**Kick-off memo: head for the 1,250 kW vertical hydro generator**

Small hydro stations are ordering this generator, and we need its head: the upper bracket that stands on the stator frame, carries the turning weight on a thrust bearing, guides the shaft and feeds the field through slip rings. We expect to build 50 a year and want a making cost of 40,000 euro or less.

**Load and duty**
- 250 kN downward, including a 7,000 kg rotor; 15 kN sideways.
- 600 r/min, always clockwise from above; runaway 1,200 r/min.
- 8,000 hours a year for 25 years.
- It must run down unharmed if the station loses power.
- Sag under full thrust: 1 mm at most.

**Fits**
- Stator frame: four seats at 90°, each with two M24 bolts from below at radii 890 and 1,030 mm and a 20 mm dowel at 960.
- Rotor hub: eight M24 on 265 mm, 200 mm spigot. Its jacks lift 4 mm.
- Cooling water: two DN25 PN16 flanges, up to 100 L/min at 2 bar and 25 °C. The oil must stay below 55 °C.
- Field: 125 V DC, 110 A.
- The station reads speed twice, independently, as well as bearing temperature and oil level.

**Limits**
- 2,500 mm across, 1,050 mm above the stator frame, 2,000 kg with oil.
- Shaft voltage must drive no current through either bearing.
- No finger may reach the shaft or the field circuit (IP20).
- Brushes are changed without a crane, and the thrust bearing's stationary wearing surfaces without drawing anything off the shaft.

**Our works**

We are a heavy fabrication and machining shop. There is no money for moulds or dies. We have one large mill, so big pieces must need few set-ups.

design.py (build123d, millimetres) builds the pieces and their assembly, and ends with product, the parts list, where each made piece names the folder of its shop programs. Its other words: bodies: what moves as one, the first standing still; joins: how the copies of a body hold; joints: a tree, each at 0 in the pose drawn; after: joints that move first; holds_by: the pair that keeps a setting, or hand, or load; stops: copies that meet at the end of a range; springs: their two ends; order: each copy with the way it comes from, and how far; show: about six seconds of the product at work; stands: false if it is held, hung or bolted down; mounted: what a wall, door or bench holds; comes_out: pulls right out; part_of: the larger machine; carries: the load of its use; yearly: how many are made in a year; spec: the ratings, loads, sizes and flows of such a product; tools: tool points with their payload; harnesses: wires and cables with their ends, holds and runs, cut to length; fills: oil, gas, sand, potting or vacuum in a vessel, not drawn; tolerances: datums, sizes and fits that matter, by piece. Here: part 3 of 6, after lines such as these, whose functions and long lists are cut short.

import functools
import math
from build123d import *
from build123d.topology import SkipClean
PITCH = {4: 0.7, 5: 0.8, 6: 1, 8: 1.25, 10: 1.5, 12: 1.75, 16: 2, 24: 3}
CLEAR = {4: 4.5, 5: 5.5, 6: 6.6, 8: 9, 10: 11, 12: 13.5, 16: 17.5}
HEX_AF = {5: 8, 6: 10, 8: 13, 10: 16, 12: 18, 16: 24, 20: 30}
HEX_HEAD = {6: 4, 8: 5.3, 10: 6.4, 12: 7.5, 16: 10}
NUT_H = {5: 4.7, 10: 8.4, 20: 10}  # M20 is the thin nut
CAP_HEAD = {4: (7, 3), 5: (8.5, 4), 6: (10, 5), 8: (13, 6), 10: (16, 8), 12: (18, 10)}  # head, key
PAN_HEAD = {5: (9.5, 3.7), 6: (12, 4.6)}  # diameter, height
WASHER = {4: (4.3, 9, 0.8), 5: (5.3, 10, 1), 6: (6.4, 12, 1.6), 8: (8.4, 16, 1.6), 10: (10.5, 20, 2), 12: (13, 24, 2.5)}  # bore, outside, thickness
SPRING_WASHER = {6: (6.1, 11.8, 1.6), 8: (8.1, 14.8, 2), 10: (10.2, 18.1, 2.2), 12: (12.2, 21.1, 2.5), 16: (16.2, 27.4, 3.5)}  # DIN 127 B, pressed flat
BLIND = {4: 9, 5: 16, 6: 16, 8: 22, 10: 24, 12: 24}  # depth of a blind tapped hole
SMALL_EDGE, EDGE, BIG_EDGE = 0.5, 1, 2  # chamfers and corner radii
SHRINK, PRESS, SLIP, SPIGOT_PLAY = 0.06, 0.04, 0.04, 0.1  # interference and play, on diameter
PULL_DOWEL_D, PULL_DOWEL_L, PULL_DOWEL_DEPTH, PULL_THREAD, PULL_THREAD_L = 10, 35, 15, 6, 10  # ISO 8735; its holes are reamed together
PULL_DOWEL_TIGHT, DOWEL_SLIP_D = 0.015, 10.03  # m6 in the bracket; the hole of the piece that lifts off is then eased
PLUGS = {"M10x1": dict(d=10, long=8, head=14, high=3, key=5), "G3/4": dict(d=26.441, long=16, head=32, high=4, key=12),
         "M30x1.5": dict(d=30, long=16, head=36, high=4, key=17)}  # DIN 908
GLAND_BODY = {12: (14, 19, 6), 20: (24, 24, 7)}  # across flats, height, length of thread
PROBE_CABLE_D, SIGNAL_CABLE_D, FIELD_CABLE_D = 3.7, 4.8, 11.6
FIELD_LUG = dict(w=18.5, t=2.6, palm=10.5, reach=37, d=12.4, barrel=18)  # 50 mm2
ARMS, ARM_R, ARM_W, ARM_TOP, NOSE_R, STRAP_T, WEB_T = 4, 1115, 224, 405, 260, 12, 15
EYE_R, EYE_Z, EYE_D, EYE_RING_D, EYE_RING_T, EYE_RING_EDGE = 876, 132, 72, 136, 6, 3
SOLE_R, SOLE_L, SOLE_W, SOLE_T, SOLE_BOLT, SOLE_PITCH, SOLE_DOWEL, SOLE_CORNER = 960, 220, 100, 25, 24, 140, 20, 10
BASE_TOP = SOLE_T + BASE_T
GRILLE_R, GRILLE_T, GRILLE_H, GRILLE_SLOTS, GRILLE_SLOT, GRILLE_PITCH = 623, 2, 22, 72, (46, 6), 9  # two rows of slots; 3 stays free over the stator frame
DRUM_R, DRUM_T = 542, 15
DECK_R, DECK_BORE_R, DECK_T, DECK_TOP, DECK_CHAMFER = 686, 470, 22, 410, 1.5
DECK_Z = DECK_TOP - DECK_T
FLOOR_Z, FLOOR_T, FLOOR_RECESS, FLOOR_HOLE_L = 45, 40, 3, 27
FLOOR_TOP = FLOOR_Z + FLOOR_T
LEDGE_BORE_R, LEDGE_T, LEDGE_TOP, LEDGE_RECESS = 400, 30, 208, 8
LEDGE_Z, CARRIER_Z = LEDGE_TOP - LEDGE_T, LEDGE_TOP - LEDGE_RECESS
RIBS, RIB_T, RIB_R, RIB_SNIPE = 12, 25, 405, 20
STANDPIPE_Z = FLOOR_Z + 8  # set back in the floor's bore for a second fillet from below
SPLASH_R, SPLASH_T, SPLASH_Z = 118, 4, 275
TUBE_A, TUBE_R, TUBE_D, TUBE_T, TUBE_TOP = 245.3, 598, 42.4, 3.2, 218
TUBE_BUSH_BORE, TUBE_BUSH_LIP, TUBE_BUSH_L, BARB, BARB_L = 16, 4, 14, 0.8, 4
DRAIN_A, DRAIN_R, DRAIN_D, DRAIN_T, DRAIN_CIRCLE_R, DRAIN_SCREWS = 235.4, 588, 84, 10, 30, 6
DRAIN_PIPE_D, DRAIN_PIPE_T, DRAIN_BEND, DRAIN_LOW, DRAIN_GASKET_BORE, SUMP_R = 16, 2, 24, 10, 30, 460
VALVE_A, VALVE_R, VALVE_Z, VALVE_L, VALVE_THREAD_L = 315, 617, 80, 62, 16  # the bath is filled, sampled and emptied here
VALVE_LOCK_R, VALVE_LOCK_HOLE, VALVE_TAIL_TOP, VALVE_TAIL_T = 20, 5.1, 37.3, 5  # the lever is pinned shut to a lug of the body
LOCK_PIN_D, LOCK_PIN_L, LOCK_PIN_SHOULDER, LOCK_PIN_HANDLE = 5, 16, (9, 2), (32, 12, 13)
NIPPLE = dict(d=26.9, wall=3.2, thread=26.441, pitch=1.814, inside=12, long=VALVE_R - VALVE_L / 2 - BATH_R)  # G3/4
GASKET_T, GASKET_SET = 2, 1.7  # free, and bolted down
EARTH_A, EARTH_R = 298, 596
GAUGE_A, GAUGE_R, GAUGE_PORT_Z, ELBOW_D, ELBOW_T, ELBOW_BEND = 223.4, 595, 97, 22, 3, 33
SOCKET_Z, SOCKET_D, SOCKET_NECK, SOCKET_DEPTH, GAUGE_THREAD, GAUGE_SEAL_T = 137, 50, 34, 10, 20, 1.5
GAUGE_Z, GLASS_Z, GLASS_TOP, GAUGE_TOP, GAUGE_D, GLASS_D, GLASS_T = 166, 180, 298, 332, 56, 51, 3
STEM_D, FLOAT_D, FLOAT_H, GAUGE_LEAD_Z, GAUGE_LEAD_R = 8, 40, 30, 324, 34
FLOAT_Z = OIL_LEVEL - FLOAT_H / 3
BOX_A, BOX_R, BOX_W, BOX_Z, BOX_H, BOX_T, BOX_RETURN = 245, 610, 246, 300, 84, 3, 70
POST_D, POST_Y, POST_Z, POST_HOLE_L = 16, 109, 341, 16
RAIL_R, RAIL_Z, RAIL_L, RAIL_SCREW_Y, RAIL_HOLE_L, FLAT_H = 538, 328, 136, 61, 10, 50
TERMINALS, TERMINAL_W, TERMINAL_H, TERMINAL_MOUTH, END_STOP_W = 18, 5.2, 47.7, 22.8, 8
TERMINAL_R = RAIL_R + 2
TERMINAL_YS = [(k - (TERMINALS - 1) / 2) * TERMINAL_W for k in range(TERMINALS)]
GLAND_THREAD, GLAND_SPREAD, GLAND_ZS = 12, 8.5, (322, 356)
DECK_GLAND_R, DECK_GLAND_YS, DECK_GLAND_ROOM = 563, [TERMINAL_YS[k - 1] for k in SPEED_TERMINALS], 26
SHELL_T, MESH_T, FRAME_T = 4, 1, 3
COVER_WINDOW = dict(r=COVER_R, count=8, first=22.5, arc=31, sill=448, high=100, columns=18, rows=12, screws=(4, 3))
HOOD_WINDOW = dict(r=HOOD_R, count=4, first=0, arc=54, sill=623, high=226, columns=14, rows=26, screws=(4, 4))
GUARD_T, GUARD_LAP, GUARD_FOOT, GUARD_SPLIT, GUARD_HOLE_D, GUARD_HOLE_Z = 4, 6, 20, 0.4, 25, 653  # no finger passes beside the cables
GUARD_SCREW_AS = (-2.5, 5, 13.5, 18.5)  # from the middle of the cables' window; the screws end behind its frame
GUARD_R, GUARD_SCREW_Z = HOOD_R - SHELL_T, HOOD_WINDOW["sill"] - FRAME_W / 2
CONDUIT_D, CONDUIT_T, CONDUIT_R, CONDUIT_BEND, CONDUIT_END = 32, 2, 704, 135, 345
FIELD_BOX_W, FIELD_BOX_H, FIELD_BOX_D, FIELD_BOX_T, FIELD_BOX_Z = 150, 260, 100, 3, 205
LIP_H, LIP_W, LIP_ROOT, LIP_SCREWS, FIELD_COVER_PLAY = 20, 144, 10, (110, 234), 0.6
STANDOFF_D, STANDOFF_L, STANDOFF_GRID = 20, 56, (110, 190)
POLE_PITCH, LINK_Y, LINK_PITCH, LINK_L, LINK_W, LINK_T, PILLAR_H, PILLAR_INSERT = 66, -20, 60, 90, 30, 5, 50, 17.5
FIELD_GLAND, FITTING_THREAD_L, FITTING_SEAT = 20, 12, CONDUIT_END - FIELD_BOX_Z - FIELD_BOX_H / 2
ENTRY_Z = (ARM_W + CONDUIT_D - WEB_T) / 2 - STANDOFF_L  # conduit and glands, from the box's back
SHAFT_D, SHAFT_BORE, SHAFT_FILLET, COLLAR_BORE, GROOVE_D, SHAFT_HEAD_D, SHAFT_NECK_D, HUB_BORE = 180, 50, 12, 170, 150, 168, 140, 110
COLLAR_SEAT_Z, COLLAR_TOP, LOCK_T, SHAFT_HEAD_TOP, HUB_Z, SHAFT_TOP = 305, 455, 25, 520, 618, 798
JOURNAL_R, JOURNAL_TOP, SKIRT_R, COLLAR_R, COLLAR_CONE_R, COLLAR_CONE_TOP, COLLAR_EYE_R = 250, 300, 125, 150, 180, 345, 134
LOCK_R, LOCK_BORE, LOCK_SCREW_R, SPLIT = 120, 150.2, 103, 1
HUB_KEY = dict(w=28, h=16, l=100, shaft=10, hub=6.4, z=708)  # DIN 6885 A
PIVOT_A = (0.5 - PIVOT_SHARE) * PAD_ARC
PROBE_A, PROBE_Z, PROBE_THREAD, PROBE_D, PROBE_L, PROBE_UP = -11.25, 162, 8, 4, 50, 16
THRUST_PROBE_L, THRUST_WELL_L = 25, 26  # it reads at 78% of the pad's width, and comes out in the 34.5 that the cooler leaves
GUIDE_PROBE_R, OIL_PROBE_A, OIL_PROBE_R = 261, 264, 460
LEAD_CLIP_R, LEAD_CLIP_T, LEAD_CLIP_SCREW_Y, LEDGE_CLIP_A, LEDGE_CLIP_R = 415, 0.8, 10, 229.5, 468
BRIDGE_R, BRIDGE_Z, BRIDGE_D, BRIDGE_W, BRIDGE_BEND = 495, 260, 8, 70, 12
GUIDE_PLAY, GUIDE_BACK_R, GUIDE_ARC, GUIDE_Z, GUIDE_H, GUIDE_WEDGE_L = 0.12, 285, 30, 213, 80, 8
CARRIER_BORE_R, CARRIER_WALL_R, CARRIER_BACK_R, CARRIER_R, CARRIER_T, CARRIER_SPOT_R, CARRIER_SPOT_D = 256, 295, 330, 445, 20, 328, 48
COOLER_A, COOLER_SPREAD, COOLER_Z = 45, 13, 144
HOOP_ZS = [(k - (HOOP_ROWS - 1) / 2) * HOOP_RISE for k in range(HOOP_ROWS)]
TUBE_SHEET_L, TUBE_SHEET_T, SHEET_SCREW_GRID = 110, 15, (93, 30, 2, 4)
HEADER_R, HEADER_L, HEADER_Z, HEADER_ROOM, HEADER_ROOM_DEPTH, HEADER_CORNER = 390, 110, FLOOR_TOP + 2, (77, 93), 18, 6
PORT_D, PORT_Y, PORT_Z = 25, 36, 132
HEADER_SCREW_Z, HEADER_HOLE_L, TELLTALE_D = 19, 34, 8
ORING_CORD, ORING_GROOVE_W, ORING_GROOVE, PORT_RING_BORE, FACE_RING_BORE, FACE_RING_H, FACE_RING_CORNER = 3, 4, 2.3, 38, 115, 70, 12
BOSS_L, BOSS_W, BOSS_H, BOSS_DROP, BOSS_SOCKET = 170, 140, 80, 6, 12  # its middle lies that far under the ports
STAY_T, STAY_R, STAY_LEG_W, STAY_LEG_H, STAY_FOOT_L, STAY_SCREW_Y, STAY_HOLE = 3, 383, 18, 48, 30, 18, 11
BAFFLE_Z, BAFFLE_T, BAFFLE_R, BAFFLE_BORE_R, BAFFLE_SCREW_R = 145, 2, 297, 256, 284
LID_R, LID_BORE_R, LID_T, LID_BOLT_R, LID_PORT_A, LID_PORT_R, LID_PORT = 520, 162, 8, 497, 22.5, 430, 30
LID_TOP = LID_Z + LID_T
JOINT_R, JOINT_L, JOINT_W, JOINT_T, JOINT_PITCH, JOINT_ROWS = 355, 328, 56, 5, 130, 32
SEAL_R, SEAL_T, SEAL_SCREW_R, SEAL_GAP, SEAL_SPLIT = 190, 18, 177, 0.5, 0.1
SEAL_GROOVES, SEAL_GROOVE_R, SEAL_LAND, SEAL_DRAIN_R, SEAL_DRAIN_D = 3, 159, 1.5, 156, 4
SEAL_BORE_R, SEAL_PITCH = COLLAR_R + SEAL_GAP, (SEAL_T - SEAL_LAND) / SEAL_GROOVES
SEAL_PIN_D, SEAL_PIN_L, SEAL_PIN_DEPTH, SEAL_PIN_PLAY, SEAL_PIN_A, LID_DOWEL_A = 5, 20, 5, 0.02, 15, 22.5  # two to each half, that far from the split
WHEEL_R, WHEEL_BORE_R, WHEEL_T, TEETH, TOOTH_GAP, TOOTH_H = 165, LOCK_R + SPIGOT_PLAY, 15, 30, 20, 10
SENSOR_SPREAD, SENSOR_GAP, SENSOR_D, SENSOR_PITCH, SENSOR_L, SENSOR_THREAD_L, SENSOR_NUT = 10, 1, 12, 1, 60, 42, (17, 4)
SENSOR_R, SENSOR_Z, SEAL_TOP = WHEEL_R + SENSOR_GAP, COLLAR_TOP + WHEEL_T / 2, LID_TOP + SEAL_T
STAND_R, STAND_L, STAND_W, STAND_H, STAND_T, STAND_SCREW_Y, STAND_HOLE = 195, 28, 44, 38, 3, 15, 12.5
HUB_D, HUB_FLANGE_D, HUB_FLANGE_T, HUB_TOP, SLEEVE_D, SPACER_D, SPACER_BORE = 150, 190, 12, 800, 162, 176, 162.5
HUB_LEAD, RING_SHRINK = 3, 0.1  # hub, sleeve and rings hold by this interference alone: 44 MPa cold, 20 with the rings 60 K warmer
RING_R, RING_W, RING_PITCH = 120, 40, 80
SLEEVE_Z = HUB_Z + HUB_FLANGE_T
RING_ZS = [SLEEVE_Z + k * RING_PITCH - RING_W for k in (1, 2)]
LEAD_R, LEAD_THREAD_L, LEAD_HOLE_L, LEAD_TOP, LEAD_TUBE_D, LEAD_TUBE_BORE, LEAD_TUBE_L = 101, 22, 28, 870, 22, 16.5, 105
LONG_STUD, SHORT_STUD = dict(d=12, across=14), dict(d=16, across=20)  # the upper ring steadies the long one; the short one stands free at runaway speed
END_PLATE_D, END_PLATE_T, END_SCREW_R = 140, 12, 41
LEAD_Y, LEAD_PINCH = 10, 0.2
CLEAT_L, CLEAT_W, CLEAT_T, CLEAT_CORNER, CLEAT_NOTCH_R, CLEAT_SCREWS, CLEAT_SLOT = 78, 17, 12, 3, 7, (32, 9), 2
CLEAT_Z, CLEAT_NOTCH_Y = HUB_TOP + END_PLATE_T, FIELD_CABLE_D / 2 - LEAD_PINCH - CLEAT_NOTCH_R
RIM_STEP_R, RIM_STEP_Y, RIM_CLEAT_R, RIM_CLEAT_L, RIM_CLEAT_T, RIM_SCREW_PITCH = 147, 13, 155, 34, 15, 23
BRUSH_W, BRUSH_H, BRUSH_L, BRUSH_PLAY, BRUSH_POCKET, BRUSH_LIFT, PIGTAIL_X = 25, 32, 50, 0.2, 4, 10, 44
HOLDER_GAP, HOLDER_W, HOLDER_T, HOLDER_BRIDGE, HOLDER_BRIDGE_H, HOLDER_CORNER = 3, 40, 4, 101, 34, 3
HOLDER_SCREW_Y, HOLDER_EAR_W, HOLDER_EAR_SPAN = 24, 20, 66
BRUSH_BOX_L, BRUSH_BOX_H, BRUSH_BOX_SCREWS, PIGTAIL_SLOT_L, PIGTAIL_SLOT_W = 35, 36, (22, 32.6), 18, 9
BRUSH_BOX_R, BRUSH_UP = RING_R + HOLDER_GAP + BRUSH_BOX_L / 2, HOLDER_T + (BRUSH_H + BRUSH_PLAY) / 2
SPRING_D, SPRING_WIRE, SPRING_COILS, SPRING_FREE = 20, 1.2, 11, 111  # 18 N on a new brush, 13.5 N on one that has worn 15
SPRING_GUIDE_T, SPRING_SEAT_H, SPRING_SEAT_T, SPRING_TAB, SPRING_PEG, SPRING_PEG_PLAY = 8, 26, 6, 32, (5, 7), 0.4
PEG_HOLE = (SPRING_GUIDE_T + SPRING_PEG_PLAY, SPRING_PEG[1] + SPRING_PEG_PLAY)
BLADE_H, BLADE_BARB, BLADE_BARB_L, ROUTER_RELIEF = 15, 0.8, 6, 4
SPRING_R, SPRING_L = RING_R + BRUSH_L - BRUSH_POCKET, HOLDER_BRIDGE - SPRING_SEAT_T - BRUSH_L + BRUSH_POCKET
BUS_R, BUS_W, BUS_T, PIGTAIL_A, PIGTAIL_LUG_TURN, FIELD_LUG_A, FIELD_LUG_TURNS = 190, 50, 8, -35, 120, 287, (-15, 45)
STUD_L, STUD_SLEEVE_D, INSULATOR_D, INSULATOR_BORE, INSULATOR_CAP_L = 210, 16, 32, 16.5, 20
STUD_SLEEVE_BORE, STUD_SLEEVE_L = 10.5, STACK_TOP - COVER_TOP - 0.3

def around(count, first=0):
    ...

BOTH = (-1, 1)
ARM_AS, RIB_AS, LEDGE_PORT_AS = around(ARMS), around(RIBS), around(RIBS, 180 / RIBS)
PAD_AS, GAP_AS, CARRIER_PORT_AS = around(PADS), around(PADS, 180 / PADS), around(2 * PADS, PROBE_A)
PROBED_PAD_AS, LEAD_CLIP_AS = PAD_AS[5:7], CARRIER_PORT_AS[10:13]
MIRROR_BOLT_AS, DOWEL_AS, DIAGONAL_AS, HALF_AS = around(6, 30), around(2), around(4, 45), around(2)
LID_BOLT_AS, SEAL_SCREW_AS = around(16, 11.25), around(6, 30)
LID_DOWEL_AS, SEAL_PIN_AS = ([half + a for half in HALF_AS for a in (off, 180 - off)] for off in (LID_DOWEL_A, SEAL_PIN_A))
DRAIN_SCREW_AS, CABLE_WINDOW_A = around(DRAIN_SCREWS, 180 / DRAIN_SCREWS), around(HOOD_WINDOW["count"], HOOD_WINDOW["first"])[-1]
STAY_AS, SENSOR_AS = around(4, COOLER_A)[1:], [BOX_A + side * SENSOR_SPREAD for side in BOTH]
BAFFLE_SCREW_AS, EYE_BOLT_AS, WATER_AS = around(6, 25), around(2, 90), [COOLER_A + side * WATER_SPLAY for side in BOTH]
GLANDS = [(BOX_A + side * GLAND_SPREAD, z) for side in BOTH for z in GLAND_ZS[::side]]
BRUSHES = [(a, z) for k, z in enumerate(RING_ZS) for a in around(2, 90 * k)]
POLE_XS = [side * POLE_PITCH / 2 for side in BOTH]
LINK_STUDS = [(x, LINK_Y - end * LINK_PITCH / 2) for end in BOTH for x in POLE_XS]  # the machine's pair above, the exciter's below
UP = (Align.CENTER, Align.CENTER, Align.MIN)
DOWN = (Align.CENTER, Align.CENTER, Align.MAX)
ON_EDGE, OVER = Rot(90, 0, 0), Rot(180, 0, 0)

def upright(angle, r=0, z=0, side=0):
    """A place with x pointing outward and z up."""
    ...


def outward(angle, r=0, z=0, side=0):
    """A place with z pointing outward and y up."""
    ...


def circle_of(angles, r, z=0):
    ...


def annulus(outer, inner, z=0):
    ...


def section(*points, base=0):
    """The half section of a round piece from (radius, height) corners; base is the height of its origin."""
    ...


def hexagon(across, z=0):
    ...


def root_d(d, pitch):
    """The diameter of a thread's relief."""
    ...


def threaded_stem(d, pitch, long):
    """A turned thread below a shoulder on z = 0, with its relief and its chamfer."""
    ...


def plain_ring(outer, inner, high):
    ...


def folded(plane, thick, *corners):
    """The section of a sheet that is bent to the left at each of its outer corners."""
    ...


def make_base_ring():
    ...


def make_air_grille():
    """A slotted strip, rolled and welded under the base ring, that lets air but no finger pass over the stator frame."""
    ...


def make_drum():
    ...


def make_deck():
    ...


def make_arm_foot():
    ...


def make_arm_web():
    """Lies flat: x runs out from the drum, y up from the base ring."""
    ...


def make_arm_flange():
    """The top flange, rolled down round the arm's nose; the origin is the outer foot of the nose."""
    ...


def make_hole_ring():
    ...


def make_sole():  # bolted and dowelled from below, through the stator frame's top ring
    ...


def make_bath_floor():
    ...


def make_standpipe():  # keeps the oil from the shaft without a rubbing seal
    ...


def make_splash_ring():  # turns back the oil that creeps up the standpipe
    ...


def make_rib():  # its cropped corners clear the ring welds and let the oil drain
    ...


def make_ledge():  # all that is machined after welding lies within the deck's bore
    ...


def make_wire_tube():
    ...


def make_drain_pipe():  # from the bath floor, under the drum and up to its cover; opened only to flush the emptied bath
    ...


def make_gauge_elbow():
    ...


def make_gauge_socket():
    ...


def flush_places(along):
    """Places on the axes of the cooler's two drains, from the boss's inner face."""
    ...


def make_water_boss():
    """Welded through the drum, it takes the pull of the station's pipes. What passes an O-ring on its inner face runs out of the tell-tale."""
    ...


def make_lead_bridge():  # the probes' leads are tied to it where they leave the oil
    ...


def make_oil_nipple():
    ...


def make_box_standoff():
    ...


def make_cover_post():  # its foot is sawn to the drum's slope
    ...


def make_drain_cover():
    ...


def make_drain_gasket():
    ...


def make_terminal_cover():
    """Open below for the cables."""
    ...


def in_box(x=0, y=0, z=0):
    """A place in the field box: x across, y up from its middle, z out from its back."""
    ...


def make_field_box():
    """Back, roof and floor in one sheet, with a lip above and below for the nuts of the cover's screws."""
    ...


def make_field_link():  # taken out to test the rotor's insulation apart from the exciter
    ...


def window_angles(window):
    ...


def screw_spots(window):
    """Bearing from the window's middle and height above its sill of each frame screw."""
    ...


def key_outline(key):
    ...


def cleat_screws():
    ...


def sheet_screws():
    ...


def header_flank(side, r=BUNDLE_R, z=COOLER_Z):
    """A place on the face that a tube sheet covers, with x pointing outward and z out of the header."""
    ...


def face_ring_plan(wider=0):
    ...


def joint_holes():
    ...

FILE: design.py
def make_labyrinth_half():
    """It doesn't touch the collar; what its grooves catch drains back through the lid's bore. It is bedded on jointing compound."""
    with BuildPart() as half:
        extrude(annulus(SEAL_R, SEAL_BORE_R), amount=SEAL_T)
        chamfer(half.edges().group_by(Axis.Z)[-1].sort_by(SortBy.RADIUS)[-1], EDGE)
        with Locations(*[(0, 0, SEAL_LAND + k * SEAL_PITCH) for k in range(SEAL_GROOVES)]):
            Cylinder(SEAL_GROOVE_R, SEAL_PITCH - SEAL_LAND, align=UP, mode=Mode.SUBTRACT)
        split(bisect_by=Plane.XZ.offset(SEAL_SPLIT / 2))
        with circle_of(SEAL_SCREW_AS, SEAL_DRAIN_R):
            Hole(SEAL_DRAIN_D / 2, SEAL_T - 2 * SEAL_LAND)
        with circle_of(SEAL_SCREW_AS, SEAL_SCREW_R):
            Hole(CLEAR[6] / 2)
        with circle_of(SEAL_PIN_AS, SEAL_SCREW_R):
            Hole(SEAL_PIN_D / 2)
        with circle_of(SENSOR_AS, SEAL_SCREW_R), GridLocations(0, 2 * STAND_SCREW_Y, 1, 2):
            Hole(5 / 2)
    return half.part


# Speed pickups


def wheel_plan(stock=0):
    with BuildSketch() as plan:
        add(annulus(WHEEL_R + stock, WHEEL_BORE_R - stock))
        with PolarLocations(WHEEL_R, TEETH):
            RectangleRounded(2 * TOOTH_H, TOOTH_GAP, BIG_EDGE, mode=Mode.SUBTRACT)
    return plan.sketch


def make_toothed_wheel():  # its bore also keeps the lock ring's halves in their groove
    with BuildPart() as wheel:
        extrude(wheel_plan(), amount=WHEEL_T)
        with circle_of(EYE_BOLT_AS, COLLAR_EYE_R):
            Hole(CLEAR[12] / 2)
    return wheel.part


def make_sensor_stand():
    """The origin is its heel; x points outward."""
    with BuildPart() as stand:
        extrude(folded(Plane.XZ, STAND_T, (-STAND_L, 0), (0, 0), (0, STAND_H)), amount=STAND_W / 2, both=True)
        with Locations(*[(SEAL_SCREW_R - STAND_R, side * STAND_SCREW_Y) for side in BOTH]):
            Hole(CLEAR[5] / 2)
        with Locations(outward(0, 0, SENSOR_Z - SEAL_TOP)):
            Hole(STAND_HOLE / 2)
    return stand.part


# Slip rings and brush gear


def make_ring_hub():
    with BuildPart() as hub:
        revolve(section((HUB_BORE / 2 + BIG_EDGE, HUB_Z), (HUB_FLANGE_D / 2, HUB_Z), (HUB_FLANGE_D / 2, SLEEVE_Z), ((HUB_D + RING_SHRINK) / 2, SLEEVE_Z),
                        ((HUB_D + RING_SHRINK) / 2, HUB_TOP - HUB_LEAD), (HUB_D / 2 - EDGE, HUB_TOP), (HUB_BORE / 2, HUB_TOP), (HUB_BORE / 2, HUB_Z + BIG_EDGE),
                        base=HUB_Z), Axis.Z)
        Box(HUB_BORE / 2 + HUB_KEY["hub"], HUB_KEY["w"], HUB_TOP - HUB_Z, align=(Align.MIN, Align.CENTER, Align.MIN), mode=Mode.SUBTRACT)
    return hub.part


def make_ring_sleeve():  # stands proud of the hub for creepage
    with BuildPart() as sleeve:
        extrude(annulus((SLEEVE_D + RING_SHRINK) / 2, HUB_D / 2), amount=HUB_TOP + END_PLATE_T - SLEEVE_Z)
        chamfer(sleeve.edges().filter_by(GeomType.CIRCLE), EDGE)
    return sleeve.part


def make_ring_spacer():
    return plain_ring(SPACER_D / 2, SPACER_BORE / 2, RING_PITCH - RING_W)


def slip_ring(stud, passage):
    with BuildPart() as ring:
        extrude(annulus(RING_R, SLEEVE_D / 2), amount=RING_W)
        chamfer(ring.edges().filter_by(GeomType.CIRCLE), EDGE)
        with Locations((LEAD_R, 0, RING_W)):
            Hole(stud["d"] / 2, LEAD_HOLE_L)
        if passage:
            with Locations((-LEAD_R, 0)):
                Hole(LEAD_TUBE_D / 2)
    return ring.part


def make_lower_slip_ring():
    return slip_ring(LONG_STUD, passage=False)


def make_upper_slip_ring():  # the lower ring's stud passes through it
    return slip_ring(SHORT_STUD, passage=True)


def lead_stud(ring_z, d, across):
    high = LEAD_TOP - ring_z - RING_W
    with BuildPart() as stud:
        add(threaded_stem(d, PITCH[d], LEAD_THREAD_L))
        extrude(hexagon(across), amount=high)
        with Locations((0, 0, high)):
            Hole(8 / 2, BLIND[8])
    return stud.part


def make_long_lead_stud():
    return lead_stud(RING_ZS[0], **LONG_STUD)


def make_short_lead_stud():
    return lead_stud(RING_ZS[1], **SHORT_STUD)


def make_stud_tube():
    with BuildPart() as tube:
        extrude(annulus((LEAD_TUBE_D + SHRINK) / 2, LEAD_TUBE_BORE / 2), amount=LEAD_TUBE_L)
        chamfer(tube.edges().group_by(Axis.Z)[0].sort_by(SortBy.RADIUS)[-1], EDGE)
    return tube.part


def make_end_plate():
    with BuildPart() as plate:
        extrude(annulus(END_PLATE_D / 2, SHAFT_BORE / 2), amount=END_PLATE_T)
        chamfer(plate.edges().group_by(Axis.Z)[-1], EDGE)
        with circle_of(DIAGONAL_AS, END_SCREW_R):
            Hole(CLEAR[10] / 2)
        with cleat_screws():
            Hole(5 / 2)
    return plate.part


def make_lead_cleat():
    """One of a pair that is closed on the two rotor leads where they leave the top of the shaft's bore."""
    with BuildPart() as cleat:
        with BuildSketch():
            with Locations((0, SPLIT)):
                RectangleRounded(CLEAT_L, CLEAT_W, CLEAT_CORNER, align=(Align.CENTER, Align.MIN))
            with Locations((0, CLEAT_NOTCH_Y)), GridLocations(2 * LEAD_Y, 0, 2, 1):
                Circle(CLEAT_NOTCH_R, mode=Mode.SUBTRACT)
            with cleat_screws():
                SlotCenterToCenter(CLEAT_SLOT, CLEAR[5], rotation=90, mode=Mode.SUBTRACT)
        extrude(amount=CLEAT_T)
    return cleat.part


def rim_cleat_blank():
    with BuildPart() as blank:
        with BuildSketch():
            RectangleRounded(RIM_CLEAT_L, RIM_STEP_Y, SMALL_EDGE, align=(Align.CENTER, Align.MIN))
            with Locations((0, CLEAT_NOTCH_Y)):
                Circle(CLEAT_NOTCH_R, mode=Mode.SUBTRACT)
        extrude(amount=RIM_CLEAT_T)
    return blank.part


def make_rim_cleat():
    """One of a pair that two screws draw shut on a rotor lead in the flange's rim, outside the joint with the rotor's hub."""
    with BuildPart() as cleat:
        add(rim_cleat_blank())
        with Locations(outward(90, 0, RIM_CLEAT_T / 2)), GridLocations(RIM_SCREW_PITCH, 0, 2, 1):
            Hole(CLEAR[5] / 2)
    return cleat.part


def make_bus_ring():
    with BuildPart() as bus:
        extrude(annulus(BUS_R + BUS_W / 2, BUS_R - BUS_W / 2), amount=BUS_T)
        with circle_of(DIAGONAL_AS, BUS_R):
            Hole(INSULATOR_BORE / 2)
        with circle_of(HALF_AS, BUS_R), GridLocations(0, 2 * HOLDER_SCREW_Y, 1, 2):
            Hole(6 / 2)
        with circle_of(around(2, PIGTAIL_A), BUS_R):
            Hole(6 / 2)
        with circle_of((FIELD_LUG_A, FIELD_LUG_A - 90), BUS_R):  # one serves below, the other above
            Hole(CLEAR[10] / 2)
    return bus.part


def make_stud_sleeve():
    return plain_ring(STUD_SLEEVE_D / 2, STUD_SLEEVE_BORE / 2, STUD_SLEEVE_L)


def make_insulator():
    return plain_ring(INSULATOR_D / 2, INSULATOR_BORE / 2, RING_PITCH - BUS_T)


def make_insulator_cap():
    return plain_ring(INSULATOR_D / 2, INSULATOR_BORE / 2, INSULATOR_CAP_L)


def box_screws():
    return GridLocations(*BRUSH_BOX_SCREWS, 2, 2)


def make_brush_holder():
    """The arm that carries a brush box, bent up behind the spring. The origin is on the slip ring's face; x points outward."""
    with BuildPart() as holder:
        with BuildSketch(Plane.XZ):
            for inset, mode in ((0, Mode.ADD), (HOLDER_T, Mode.SUBTRACT)):
                with BuildLine():
                    back = HOLDER_BRIDGE + HOLDER_T - inset
                    FilletPolyline((HOLDER_GAP, inset), (back, inset), (back, HOLDER_BRIDGE_H), radius=2 * HOLDER_T - inset)
                    Polyline((back, HOLDER_BRIDGE_H), (HOLDER_GAP, HOLDER_BRIDGE_H), (HOLDER_GAP, inset))
                make_face(mode=mode)
        extrude(amount=HOLDER_W / 2, both=True)
        with BuildSketch(), Locations((BUS_R - RING_R, 0)):
            RectangleRounded(HOLDER_EAR_W, HOLDER_EAR_SPAN, HOLDER_CORNER)
        extrude(amount=HOLDER_T)
        with Locations((BUS_R - RING_R, 0)), GridLocations(0, 2 * HOLDER_SCREW_Y, 1, 2):
            Hole(CLEAR[6] / 2)
        with Locations((BRUSH_BOX_R - RING_R, 0)), box_screws():
            Hole(CLEAR[4] / 2)
        with Locations(outward(0, HOLDER_BRIDGE, BRUSH_UP)):  # the spring guide's peg latches here
            Box(*PEG_HOLE, 3 * HOLDER_T, mode=Mode.SUBTRACT)
    return holder.part


def make_brush_box():  # the holder is its floor
    with BuildPart() as box:
        Box(BRUSH_BOX_L, HOLDER_W, BRUSH_BOX_H, align=UP)
        Box(BRUSH_BOX_L, BRUSH_W + BRUSH_PLAY, BRUSH_H + BRUSH_PLAY, align=UP, mode=Mode.SUBTRACT)
        with BuildSketch(Plane.XZ), Locations((BRUSH_BOX_L / 2, BRUSH_UP - HOLDER_T)):  # the pigtail follows the wearing brush into this slot
            SlotOverall(2 * PIGTAIL_SLOT_L, PIGTAIL_SLOT_W)
        extrude(amount=HOLDER_W, mode=Mode.SUBTRACT)
        with box_screws():
            Hole(4 / 2, BLIND[4])
    return box.part


def make_spring_guide():
    """Lies flat, with x pointing outward from the holder's bridge. The blade keeps the spring straight and free of current, and stops the lifted brush;
    its barbs keep the end coil. The spring latches the peg in the bridge until the tab is pressed inward."""
    root, tip, edge = -SPRING_SEAT_T, BRUSH_LIFT - SPRING_SEAT_T - SPRING_L, BLADE_H / 2
    with BuildPart() as guide:
        with BuildSketch():
            Polygon((root, 0), (root, edge + BLADE_BARB), (root - BLADE_BARB_L, edge + BLADE_BARB), (root - 1.5 * BLADE_BARB_L, edge),
                    (tip + 2 * BIG_EDGE, edge), (tip, edge - BIG_EDGE), (tip, 0), align=None)
            mirror(about=Plane.XZ)
            with Locations((0, -SPRING_SEAT_H / 2)):
                RectangleRounded(SPRING_SEAT_T, SPRING_SEAT_H / 2 + SPRING_TAB, BIG_EDGE, align=(Align.MAX, Align.MIN))
            Rectangle(*SPRING_PEG, align=(Align.MIN, Align.CENTER))
            for x, y in ((root - ROUTER_RELIEF / 2, edge + BLADE_BARB), (0, (SPRING_PEG[1] + ROUTER_RELIEF) / 2)):
                with Locations((x, -y), (x, y)):
                    Circle(ROUTER_RELIEF / 2, mode=Mode.SUBTRACT)
        extrude(amount=SPRING_GUIDE_T)
    return guide.part


def make_brush_spring():
    return plain_ring(SPRING_D / 2, SPRING_D / 2 - SPRING_WIRE, SPRING_L)


# Bought units


def make_brush():
    with BuildPart() as brush:
        with Locations((BRUSH_L, 0)):
            Box(BRUSH_L + 1, BRUSH_W, BRUSH_H, align=(Align.MAX, Align.CENTER, Align.CENTER))
        with Locations((-RING_R, 0)):  # bedded to the ring
            Cylinder(RING_R, BRUSH_H, mode=Mode.SUBTRACT)
        with Locations(outward(0, BRUSH_L)):
            Hole(SPRING_D / 2 + 0.25, BRUSH_POCKET)
    return brush.part


def make_gauge_body():
    """Foot, reed stem and vented head of the float gauge; the lead leaves the head toward +y."""
    r, stem, neck = GAUGE_D / 2, STEM_D / 2, GLASS_D / 2
    with BuildPart() as body:
        revolve(section((0, GAUGE_Z - 14), (GAUGE_THREAD / 2, GAUGE_Z - 14), (GAUGE_THREAD / 2, GAUGE_Z), (r - 2, GAUGE_Z), (r, GAUGE_Z + 2), (r, GLASS_Z),
                        (stem, GLASS_Z), (stem, GLASS_TOP), (neck, GLASS_TOP), (neck, GAUGE_TOP - 16), (r, GAUGE_TOP - 14), (r, GAUGE_TOP - 3),
                        (r - 3, GAUGE_TOP), (0, GAUGE_TOP), base=GAUGE_Z), Axis.Z)
        with Locations((stem + 2.5, 0)):  # oil way below, vent above
            Hole(2)
        with Locations(outward(90, GAUGE_LEAD_R, GAUGE_LEAD_Z - GAUGE_Z)):
            Cylinder(5, 10, align=DOWN)
    return body.part


def make_gauge_glass():
    return plain_ring(GLASS_D / 2, GLASS_D / 2 - GLASS_T, GLASS_TOP - GLASS_Z)


def make_gauge_float():
    with BuildPart() as buoy:
        extrude(annulus(FLOAT_D / 2, STEM_D / 2 + 0.25), amount=FLOAT_H)
        fillet(buoy.edges().filter_by(GeomType.CIRCLE).group_by(SortBy.RADIUS)[-1], 3)
    return buoy.part


def screw_in_probe(long):
    with BuildPart() as probe:
        Cylinder(PROBE_D / 2, long, align=DOWN)
        Cylinder(PROBE_THREAD / 2, 8, align=DOWN)
        extrude(hexagon(10), amount=6)
        Cylinder(3, PROBE_UP, align=UP)
    return probe.part


def make_probe():  # in a thrust pad
    return screw_in_probe(THRUST_PROBE_L)


def make_long_probe():  # in a guide pad and in the oil
    return screw_in_probe(PROBE_L)


def make_speed_sensor():  # the origin is its sensing face
    with BuildPart() as sensor:
        Cylinder(SENSOR_D / 2, SENSOR_THREAD_L, align=DOWN)
        Cylinder(root_d(SENSOR_D, SENSOR_PITCH) / 2, SENSOR_L, align=DOWN)
        with Locations((0, 0, -SENSOR_L)):
            Cylinder(SENSOR_D / 2, 10, align=UP)
        extrude(annulus(4.8, 2.5, -SENSOR_L), amount=6, mode=Mode.SUBTRACT)  # round the plug's pins
    return sensor.part


def make_valve_body():  # ports G3/4 along x
    with BuildPart() as body:
        with Locations(outward(0)):
            Cylinder(16.5, VALVE_L - 2 * VALVE_THREAD_L)
        for a in HALF_AS:
            extrude(outward(a) * hexagon(32, VALVE_L / 2), amount=-VALVE_THREAD_L - 1)
        Cylinder(7.5, 32, align=UP)
        with BuildSketch(Plane.XY.offset(32)):  # the lug for the lock pin
            with Locations((0, -VALVE_LOCK_R / 2)):
                SlotCenterToCenter(VALVE_LOCK_R, 14, rotation=90)
            with Locations((0, -VALVE_LOCK_R)):
                Circle(VALVE_LOCK_HOLE / 2, mode=Mode.SUBTRACT)
        extrude(amount=-4)
        with Locations(*[outward(a, VALVE_L / 2) for a in HALF_AS]):
            CounterBoreHole(10, NIPPLE["thread"] / 2, VALVE_THREAD_L)
        Sphere(14.15, mode=Mode.SUBTRACT)
        Cylinder(4.1, 32, align=UP, mode=Mode.SUBTRACT)
    return body.part


def make_valve_handle():  # ball, stem and lever
    with BuildPart() as handle:
        Sphere(14)
        Cylinder(4, 42, align=UP)
        with Locations(outward(0)):
            Hole(10)
        with BuildSketch(Plane.XZ):
            Polygon((-8, 32.3), (12, 32.3), (26, 43.5), (91, 43.5), (91, 46.5), (25, 46.5), (11, 35.3), (-8, 35.3), align=None)
        extrude(amount=8, both=True)
        with BuildSketch(Plane(outward(0, 92, 45))):
            RectangleRounded(19, 6, 2.5)
        extrude(amount=-63)
        with BuildSketch(Plane.XY.offset(VALVE_TAIL_TOP)):  # the tail for the lock pin
            with Locations((-VALVE_LOCK_R / 2, 0)):
                SlotCenterToCenter(VALVE_LOCK_R, 16)
            with Locations((-VALVE_LOCK_R, 0)):
                Circle(VALVE_LOCK_HOLE / 2, mode=Mode.SUBTRACT)
        extrude(amount=-VALVE_TAIL_T)
        extrude(hexagon(13, VALVE_TAIL_TOP), amount=4.4)
    return handle.part


def make_lock_pin():
    (shoulder_d, shoulder_t), (long, wide, high) = LOCK_PIN_SHOULDER, LOCK_PIN_HANDLE
    with BuildPart() as pin:
        with BuildSketch(Plane.XY.offset(shoulder_t)):
            SlotOverall(long, wide)
        extrude(amount=high)
        fillet(pin.edges().group_by(Axis.Z)[-1], BIG_EDGE)
        Cylinder(shoulder_d / 2, shoulder_t, align=UP)
        add(shank(LOCK_PIN_D, LOCK_PIN_L))
    return pin.part


def make_gland(d, cable):  # metric x 1.5
    across, high, thread_l = GLAND_BODY[d]
    with BuildPart() as gland:
        Cylinder(0.48 * across, high, align=UP)
        fillet(gland.edges().group_by(Axis.Z)[-1], 3)
        Cylinder(d / 2, thread_l, align=DOWN)
        extrude(hexagon(across), amount=0.25 * high)
        extrude(hexagon(across, 0.3 * high), amount=0.35 * high)
        Hole(cable / 2)
    return gland.part


def make_conduit_fitting():  # M32 x 1.5
    with BuildPart() as fitting:
        Cylinder(20, 38, align=UP)
        fillet(fitting.edges().group_by(Axis.Z)[-1], 2)
        extrude(hexagon(41), amount=8)
        Cylinder(CONDUIT_D / 2, FITTING_THREAD_L, align=DOWN)
        with Locations((0, 0, 38)):
            CounterBoreHole(13, CONDUIT_D / 2, 38 - FITTING_SEAT)
    return fitting.part


def make_locknut(d, across, thick):
    with BuildPart() as nut:
        extrude(hexagon(across), amount=thick)
        Hole(d / 2)
    return nut.part


def make_link_pillar():
    with BuildPart() as pillar:
        Cylinder(0.4 * PILLAR_H, PILLAR_H, align=UP)
        with BuildSketch(Plane.XY.offset(PILLAR_H / 2)):
            RegularPolygon(PILLAR_H / 2, 8, rotation=22.5)
        extrude(amount=0.2 * PILLAR_H, both=True)
        with Locations((0, 0, 0), (0, 0, PILLAR_H)):
            Hole(10 / 2, PILLAR_INSERT)
    return pillar.part

def make_lug(bolt, w, t, palm, reach, d, barrel):
    """A tube lug, crimped solid with its strands. The palm lies on z = 0, and the cable leaves toward +x."""
    with BuildPart() as lug:
        with BuildSketch():
            Circle(w / 2)
            Rectangle(palm, w, align=(Align.MIN, Align.CENTER))
        extrude(amount=t)
        with BuildSketch(Plane(outward(0, palm, t / 2))):
            RectangleRounded(w, t, SMALL_EDGE)
        with BuildSketch(Plane(outward(0, reach - barrel, d / 2))) as crimp:
            RectangleRounded(d, d, 0.4 * d)
        loft()
        extrude(crimp.sketch, amount=barrel)
        Hole(WASHER[bolt][0] / 2)
    return lug.part


def make_terminal_rail():  # EN 60715 hat rail 35 x 7.5
    with BuildPart() as rail:
        with BuildSketch(Plane.YZ):
            Polygon((0, 0), (13.5, 0), (13.5, 6.5), (17.5, 6.5), (17.5, 7.5), (12.5, 7.5), (12.5, 1), (0, 1), align=None)
            mirror(about=Plane.YZ)
        extrude(amount=RAIL_L / 2, both=True)
        with GridLocations(2 * RAIL_SCREW_Y, 0, 2, 1):
            Hole(5.3 / 2)
    return rail.part


def rail_block(wide, high, mouths):
    """A block whose foot takes an EN 60715 rail along x."""
    with BuildPart() as block:
        Box(wide, TERMINAL_H, min(high, 37), align=UP)
        Box(wide, 33.4, high, align=UP)
        Box(wide, 32, 5.5, align=UP, mode=Mode.SUBTRACT)
        with Locations((0, 0, 4.3)):
            Box(wide, 35.2, 1.2, align=UP, mode=Mode.SUBTRACT)
        if mouths:
            with Locations((0, 0, TERMINAL_MOUTH)), GridLocations(0, TERMINAL_H, 1, 2):
                Box(wide - 1.6, 16, 8, mode=Mode.SUBTRACT)
    return block.part


def make_terminal():
    return rail_block(TERMINAL_W, 47.5, mouths=True)


def make_end_stop():
    return rail_block(END_STOP_W, 32, mouths=False)


def make_tube_grommet():
    with BuildPart() as grommet:
        Cylinder(TUBE_D / 2, TUBE_BUSH_LIP, align=UP)
        fillet(grommet.edges().group_by(Axis.Z)[-1], 2)
        Cylinder(TUBE_D / 2 - TUBE_T, TUBE_BUSH_L, align=DOWN)
        with Locations((0, 0, -BARB_L), (0, 0, -2 * BARB_L)):
            Cone(TUBE_D / 2 - TUBE_T, TUBE_D / 2 - TUBE_T + BARB, BARB_L, align=DOWN)
        Hole(TUBE_BUSH_BORE / 2)
    return grommet.part


def make_breather():
    with BuildPart() as breather:
        with Locations((0, 0, 45)):
            Cylinder(35, 50, align=UP)
        fillet(breather.edges().group_by(Axis.Z)[-1], 10)
        Cylinder(14, 45, align=UP)
        extrude(hexagon(36), amount=12)
        Cylinder(LID_PORT / 2, 14, align=DOWN)
        Hole(9, 70)
        with Locations(outward(0, 0, 60)):
            Hole(4)
    return breather.part


def make_screw_plug(d, long, head, high, key):  # DIN 908
    with BuildPart() as plug:
        Cylinder(d / 2, long, align=DOWN)
        Cylinder(head / 2, high, align=UP)
        extrude(hexagon(key, high), amount=-0.45 * (long + high), mode=Mode.SUBTRACT)
    return plug.part


# Standard parts


def make_key(key):
    with BuildPart() as bar:
        extrude(key_outline(key), amount=key["h"])
        chamfer(bar.edges().group_by(Axis.Z)[0] + bar.edges().group_by(Axis.Z)[-1], 1)
    return bar.part


def make_pin(d, long):  # ISO 2338
    with BuildPart() as pin:
        Cylinder(d / 2, long, align=UP)
        chamfer(pin.edges().filter_by(GeomType.CIRCLE), d / 10)
    return pin.part


def make_pull_dowel():  # ISO 8735: a screw in its head draws it from a blind hole
    with BuildPart() as dowel:
        add(make_pin(PULL_DOWEL_D + PULL_DOWEL_TIGHT, PULL_DOWEL_L))
        with Locations((0, 0, PULL_DOWEL_L)):
            Hole(PULL_THREAD / 2, PULL_THREAD_L)
    return dowel.part


def make_o_ring(r, cord):
    with BuildPart() as ring:
        Torus(r, cord / 2)
    return ring.part


def make_face_o_ring():  # as it lies in its oblong groove
    way = face_ring_plan().wire()
    with BuildPart() as ring:
        with BuildSketch(Plane(origin=way @ 0, z_dir=way % 0)):
            Circle(ORING_CORD / 2)
        sweep(path=way)
    return ring.part


def hex_head(across, high):
    with BuildPart() as head:
        extrude(hexagon(across), amount=high)
        revolve(section((0, 0), (0.6 * across, 0), (0.6 * across, high - 0.07 * across), (0.48 * across, high), (0, high)), Axis.Z, mode=Mode.INTERSECT)
    return head.part


def shank(d, long):
    with BuildPart() as stem:
        Cylinder(d / 2, long, align=DOWN)
        chamfer(stem.edges().group_by(Axis.Z)[0], 0.5)
    return stem.part


def make_hex_bolt(d, long):  # ISO 4017
    with BuildPart() as bolt:
        add([hex_head(HEX_AF[d], HEX_HEAD[d]), shank(d, long)])
    return bolt.part


def make_cap_screw(d, long):  # ISO 4762
    head, key = CAP_HEAD[d]
    with BuildPart() as screw:
        Cylinder(head / 2, d, align=UP)
        chamfer(screw.edges().group_by(Axis.Z)[-1], d / 12)
        add(shank(d, long))
        extrude(hexagon(key, d), amount=-0.55 * d, mode=Mode.SUBTRACT)
    return screw.part


def make_pan_screw(d, long):  # ISO 7045
    head, high = PAN_HEAD[d]
    with BuildPart() as screw:
        Cylinder(head / 2, high, align=UP)
        fillet(screw.edges().group_by(Axis.Z)[-1], 0.55 * high)
        add(shank(d, long))
        with circle_of((0, 90), 0, high):
            Box(d, d / 5, high, mode=Mode.SUBTRACT)
    return screw.part


def make_countersunk_screw(d, long):  # ISO 10642
    with BuildPart() as screw:
        Cone(d / 2, 1.12 * d, 0.62 * d, align=DOWN)
        add(shank(d, long))
        extrude(hexagon(0.6 * d), amount=-0.4 * d, mode=Mode.SUBTRACT)
    return screw.part


def make_nut(d):
    with BuildPart() as nut:
        add(hex_head(HEX_AF[d], NUT_H[d]))
        Hole(d / 2)
    return nut.part


def make_washer(d):  # ISO 7089
    bore, outside, thick = WASHER[d]
    return plain_ring(outside / 2, bore / 2, thick)


def make_spring_washer(d):  # DIN 127 B
    bore, outside, thick = SPRING_WASHER[d]
    with BuildPart() as washer:
        extrude(annulus(outside / 2, bore / 2), amount=thick)
        with Locations(Pos(outside / 2, 0, thick / 2) * Rot(30, 0, 0)):
            Box(outside, thick / 4, 4 * thick, mode=Mode.SUBTRACT)
    return washer.part


def make_sealing_ring(d, outside, thick):  # DIN 7603
    return plain_ring(outside / 2, d / 2 + 0.15, thick)


def make_brush_stud():
    return shank(10, STUD_L)


def placed(piece, places, lift=0):
    return [place * Pos(0, 0, lift) * piece for place in places]


def ringed(piece, angles, r=0, z=0):
    return placed(piece, [upright(a, r, z) for a in angles])


PIVOT_AS = [a + PIVOT_A for a in PAD_AS]
FRAME_SCREWS = [(middle + a, w["r"] + MESH_T + FRAME_T, w["sill"] + z) for w in (COVER_WINDOW, HOOD_WINDOW) for middle in window_angles(w) for a, z in screw_spots(w)]
JOINT_BOLTS = [upright(a, JOINT_R, LID_TOP + GASKET_SET + JOINT_T) * hole for a in HALF_AS for hole in joint_holes()]
HOLDER_SCREWS = [upright(a, BUS_R, z + HOLDER_T, s * HOLDER_SCREW_Y) for a, z in BRUSHES for s in BOTH]
BUS_LUGS = [upright(FIELD_LUG_A, BUS_R, z) * Rot(0, 0, turn) for z, turn in zip(RING_ZS, FIELD_LUG_TURNS)]
LINK_LUGS = [in_box(x, y, FIELD_BOX_T + PILLAR_H + LINK_T) * Rot(0, 0, math.copysign(90, y - LINK_Y)) for x, y in LINK_STUDS]
PIGTAIL_LUGS = [upright(a + PIGTAIL_A, BUS_R, z) * Rot(0, 0, PIGTAIL_LUG_TURN) for a, z in BRUSHES]
STANDOFFS, LIP_NUTS = ([in_box() * at for at in GridLocations(*grid, 2, 2)] for grid in (STANDOFF_GRID, LIP_SCREWS))
EARTH_LUG, DRAIN_COVER = upright(EARTH_A, EARTH_R, BASE_TOP), upright(DRAIN_A, DRAIN_R, BASE_TOP + GASKET_SET)
GROMMETS = [upright(TUBE_A, TUBE_R, TUBE_TOP), upright(TUBE_A, TUBE_R, SOLE_T) * OVER]
LEAD_CLIPS = [*[upright(a, LEAD_CLIP_R, CARRIER_Z + CARRIER_T) for a in LEAD_CLIP_AS], upright(LEDGE_CLIP_A, LEDGE_CLIP_R, LEDGE_TOP) * Rot(0, 0, 90)]
LEAD_LUGS = [upright(a, LEAD_R, LEAD_TOP) * Rot(0, 0, 180) for a in HALF_AS]
ROOF_ENTRY, FLOOR_ENTRIES = in_box(0, FIELD_BOX_H / 2, ENTRY_Z) * ON_EDGE * OVER, [in_box(x, -FIELD_BOX_H / 2, ENTRY_Z) * ON_EDGE for x in POLE_XS]
PROBES = [*[outward(a + PROBE_A, JOURNAL_R, PROBE_Z) for a in PROBED_PAD_AS], upright(PROBED_PAD_AS[0] + PROBE_A, GUIDE_PROBE_R, GUIDE_Z + GUIDE_H),
          upright(OIL_PROBE_A, OIL_PROBE_R, LEDGE_TOP)]
COOLER_JOINT = upright(COOLER_A, HEADER_R, PORT_Z)
ORING_PLANE = COOLER_JOINT * outward(0, ORING_CORD / 2 - ORING_GROOVE)
HOOP_PLACES = [upright(COOLER_A, 0, COOLER_Z + z) for z in HOOP_ZS]
HEADER_SCREWS = [COOLER_JOINT * outward(0, BOSS_L, side * HEADER_SCREW_Z) for side in BOTH]
STAY_SCREWS = [upright(a, BAFFLE_SCREW_R, FLOOR_TOP + STAY_T, -STAY_SCREW_Y) for a in STAY_AS]
GUARD_SCREWS = [outward(CABLE_WINDOW_A + a, GUARD_R - GUARD_T, GUARD_SCREW_Z) * OVER for a in GUARD_SCREW_AS]
SHEET_SCREWS = [COOLER_JOINT * header_flank(side) * Pos(0, 0, GASKET_SET + TUBE_SHEET_T) * hole for side in BOTH for hole in sheet_screws()]
CLEAT_HOLES = [Pos(0, 0, CLEAT_Z + CLEAT_T) * hole for hole in cleat_screws()]
FLUSH_PLUGS, VALVE_MOUTH = [COOLER_JOINT * place for place in flush_places(BOSS_L)], outward(VALVE_A, VALVE_R + VALVE_L / 2, VALVE_Z)
VALVE_LOCK = upright(VALVE_A, VALVE_R, VALVE_Z + VALVE_TAIL_TOP, -VALVE_LOCK_R)

if __name__ == "__main__":
    washer_8, washer_10, washer_12 = make_washer(8), make_washer(10), make_washer(12)
    bolt_8x16, bolt_8x20, bolt_10x16, bolt_10x25 = make_hex_bolt(8, 16), make_hex_bolt(8, 20), make_hex_bolt(10, 16), make_hex_bolt(10, 25)
    sprung_6, sprung_8, sprung_10, sprung_12, sprung_16 = map(make_spring_washer, SPRING_WASHER)
    screw_5x10, screw_8x20, nut_10, lug_10 = make_pan_screw(5, 10), make_cap_screw(8, 20), make_nut(10), make_lug(10, **FIELD_LUG)
    assembly = Compound(children=[
        Pos(0, 0, BASE_TOP) * make_drum(),  # Drum-1
        Pos(0, 0, SOLE_T) * make_base_ring(),  # Base ring-1
        Pos(0, 0, SOLE_T - GRILLE_H) * make_air_grille(),  # Air grille-1
        Pos(0, 0, DECK_Z) * make_deck(),  # Deck-1
        *ringed(make_arm_foot(), ARM_AS, ARM_R - STRAP_T, SOLE_T),  # Arm foot
        *placed(make_arm_web(), [upright(a, DRUM_R, BASE_TOP, WEB_T / 2) * ON_EDGE for a in ARM_AS]),  # Arm web
        *ringed(make_arm_flange(), ARM_AS, ARM_R, SOLE_T),  # Arm flange
        *placed(make_hole_ring(), [upright(a, EYE_R, EYE_Z) * outward(90 * s, WEB_T / 2) for a in ARM_AS for s in BOTH]),  # Hole ring
        *ringed(make_sole(), ARM_AS, SOLE_R),  # Sole
        Pos(0, 0, FLOOR_Z) * make_bath_floor(),  # Bath floor-1
        Pos(0, 0, STANDPIPE_Z) * make_standpipe(),  # Standpipe-1
        Pos(0, 0, SPLASH_Z) * make_splash_ring(),  # Splash ring-1
        *placed(make_rib(), [upright(a, RIB_R, FLOOR_TOP, RIB_T / 2) * ON_EDGE for a in RIB_AS]),  # Rib
        Pos(0, 0, LEDGE_Z) * make_ledge(),  # Ledge-1
        upright(TUBE_A, TUBE_R, BASE_TOP) * make_wire_tube(),  # Wire tube-1
        upright(DRAIN_A, SUMP_R, DRAIN_LOW) * make_drain_pipe(),  # Drain pipe-1
        upright(GAUGE_A, GAUGE_R, GAUGE_PORT_Z) * make_gauge_elbow(),  # Gauge elbow-1
        upright(GAUGE_A, GAUGE_R, SOCKET_Z) * make_gauge_socket(),  # Gauge socket-1
        COOLER_JOINT * make_water_boss(),  # Water boss-1
        *placed(make_cover_post(), [outward(BOX_A, BOX_R - BOX_T, POST_Z) * upright(a, POST_Y) for a in HALF_AS]),  # Cover post
        *placed(make_lead_bridge(), [upright(a, BRIDGE_R, BRIDGE_Z) * ON_EDGE for a, z in GLANDS[::2]]),  # Lead bridge
        outward(VALVE_A, VALVE_R - VALVE_L / 2, VALVE_Z) * OVER * make_oil_nipple(),  # Oil nipple-1
        *placed(make_box_standoff(), STANDOFFS),  # Box standoff

        upright(DRAIN_A, DRAIN_R, BASE_TOP) * make_drain_gasket(),  # Drain gasket-1
        DRAIN_COVER * make_drain_cover(),  # Drain cover-1
        *placed(make_countersunk_screw(6, 20), [DRAIN_COVER * upright(a, DRAIN_CIRCLE_R, DRAIN_T) for a in DRAIN_SCREW_AS]),  # Drain screw
        upright(VALVE_A, VALVE_R, VALVE_Z) * make_valve_body(),  # Valve body-1
        upright(VALVE_A, VALVE_R, VALVE_Z) * Rot(0, 0, 90) * make_valve_handle(),  # Valve handle-1
        VALVE_LOCK * make_lock_pin(),  # Valve lock pin-1
        VALVE_MOUTH * make_sealing_ring(NIPPLE["d"], PLUGS["G3/4"]["head"], GASKET_T),  # Valve sealing ring-1
        VALVE_MOUTH * Pos(0, 0, GASKET_T) * make_screw_plug(**PLUGS["G3/4"]),  # Valve plug-1
        EARTH_LUG * lug_10,  # Earth lug-1
        EARTH_LUG * Pos(0, 0, FIELD_LUG["t"]) * washer_10,  # Earth washer-1
        EARTH_LUG * Pos(0, 0, FIELD_LUG["t"] + WASHER[10][2]) * sprung_10,  # Earth lock washer-1
        EARTH_LUG * Pos(0, 0, FIELD_LUG["t"] + WASHER[10][2] + SPRING_WASHER[10][2]) * make_hex_bolt(10, 20),  # Earth bolt-1
        upright(GAUGE_A, GAUGE_R, GAUGE_Z - GAUGE_SEAL_T) * make_sealing_ring(GAUGE_THREAD, 26, GAUGE_SEAL_T),  # Gauge sealing ring-1
        upright(GAUGE_A, GAUGE_R, GAUGE_Z) * make_gauge_body(),  # Gauge body-1
        upright(GAUGE_A, GAUGE_R, GLASS_Z) * make_gauge_glass(),  # Gauge glass-1
        upright(GAUGE_A, GAUGE_R, FLOAT_Z) * make_gauge_float(),  # Gauge float-1
        *placed(make_tube_grommet(), GROMMETS),  # Tube grommet
        outward(BOX_A, RAIL_R, RAIL_Z) * make_terminal_rail(),  # Terminal rail-1
        *placed(make_pan_screw(5, 8), [outward(BOX_A, RAIL_R + 1, RAIL_Z, s * RAIL_SCREW_Y) for s in BOTH]),  # Rail screw
        *placed(make_terminal(), [outward(BOX_A, TERMINAL_R, RAIL_Z, y) for y in TERMINAL_YS]),  # Terminal
        *placed(make_end_stop(), [outward(BOX_A, TERMINAL_R, RAIL_Z, s * (TERMINALS * TERMINAL_W + END_STOP_W) / 2) for s in BOTH]),  # End stop
        *placed(make_gland(GLAND_THREAD, PROBE_CABLE_D), [outward(a, DRUM_R, z) for a, z in GLANDS]),  # Gland
        *placed(make_gland(GLAND_THREAD, SIGNAL_CABLE_D), [upright(BOX_A, DECK_GLAND_R, DECK_TOP, y) for y in DECK_GLAND_YS]),  # Deck gland
        outward(BOX_A, BOX_R, BOX_Z) * make_terminal_cover(),  # Terminal cover-1
        *placed(make_pan_screw(6, 12), [outward(BOX_A, BOX_R, POST_Z, s * POST_Y) for s in BOTH]),  # Terminal cover screw

        in_box() * make_field_box(),  # Field box-1
        *placed(make_nut(5), [place * Pos(0, 0, FIELD_BOX_D - FIELD_BOX_T) * OVER for place in LIP_NUTS]),  # Lip nut
        *placed(sprung_8, STANDOFFS, FIELD_BOX_T),  # Box lock washer
        *placed(bolt_8x16, STANDOFFS, FIELD_BOX_T + SPRING_WASHER[8][2]),  # Field box bolt
        *placed(make_link_pillar(), [in_box(x, y, FIELD_BOX_T) for x, y in LINK_STUDS]),  # Link pillar
        *placed(sprung_10, [in_box(x, y) * OVER for x, y in LINK_STUDS]),  # Pillar lock washer
        *placed(bolt_10x16, [in_box(x, y) * OVER for x, y in LINK_STUDS], SPRING_WASHER[10][2]),  # Pillar bolt
        *placed(make_field_link(), [in_box(x, LINK_Y, FIELD_BOX_T + PILLAR_H) for x in POLE_XS]),  # Field link
        *placed(lug_10, LINK_LUGS),  # Link lug
        *placed(washer_10, LINK_LUGS, FIELD_LUG["t"]),  # Link washer
        *placed(sprung_10, LINK_LUGS, FIELD_LUG["t"] + WASHER[10][2]),  # Link lock washer
        *placed(bolt_10x25, LINK_LUGS, FIELD_LUG["t"] + WASHER[10][2] + SPRING_WASHER[10][2]),  # Link bolt
        ROOF_ENTRY * make_conduit_fitting(),  # Conduit fitting-1
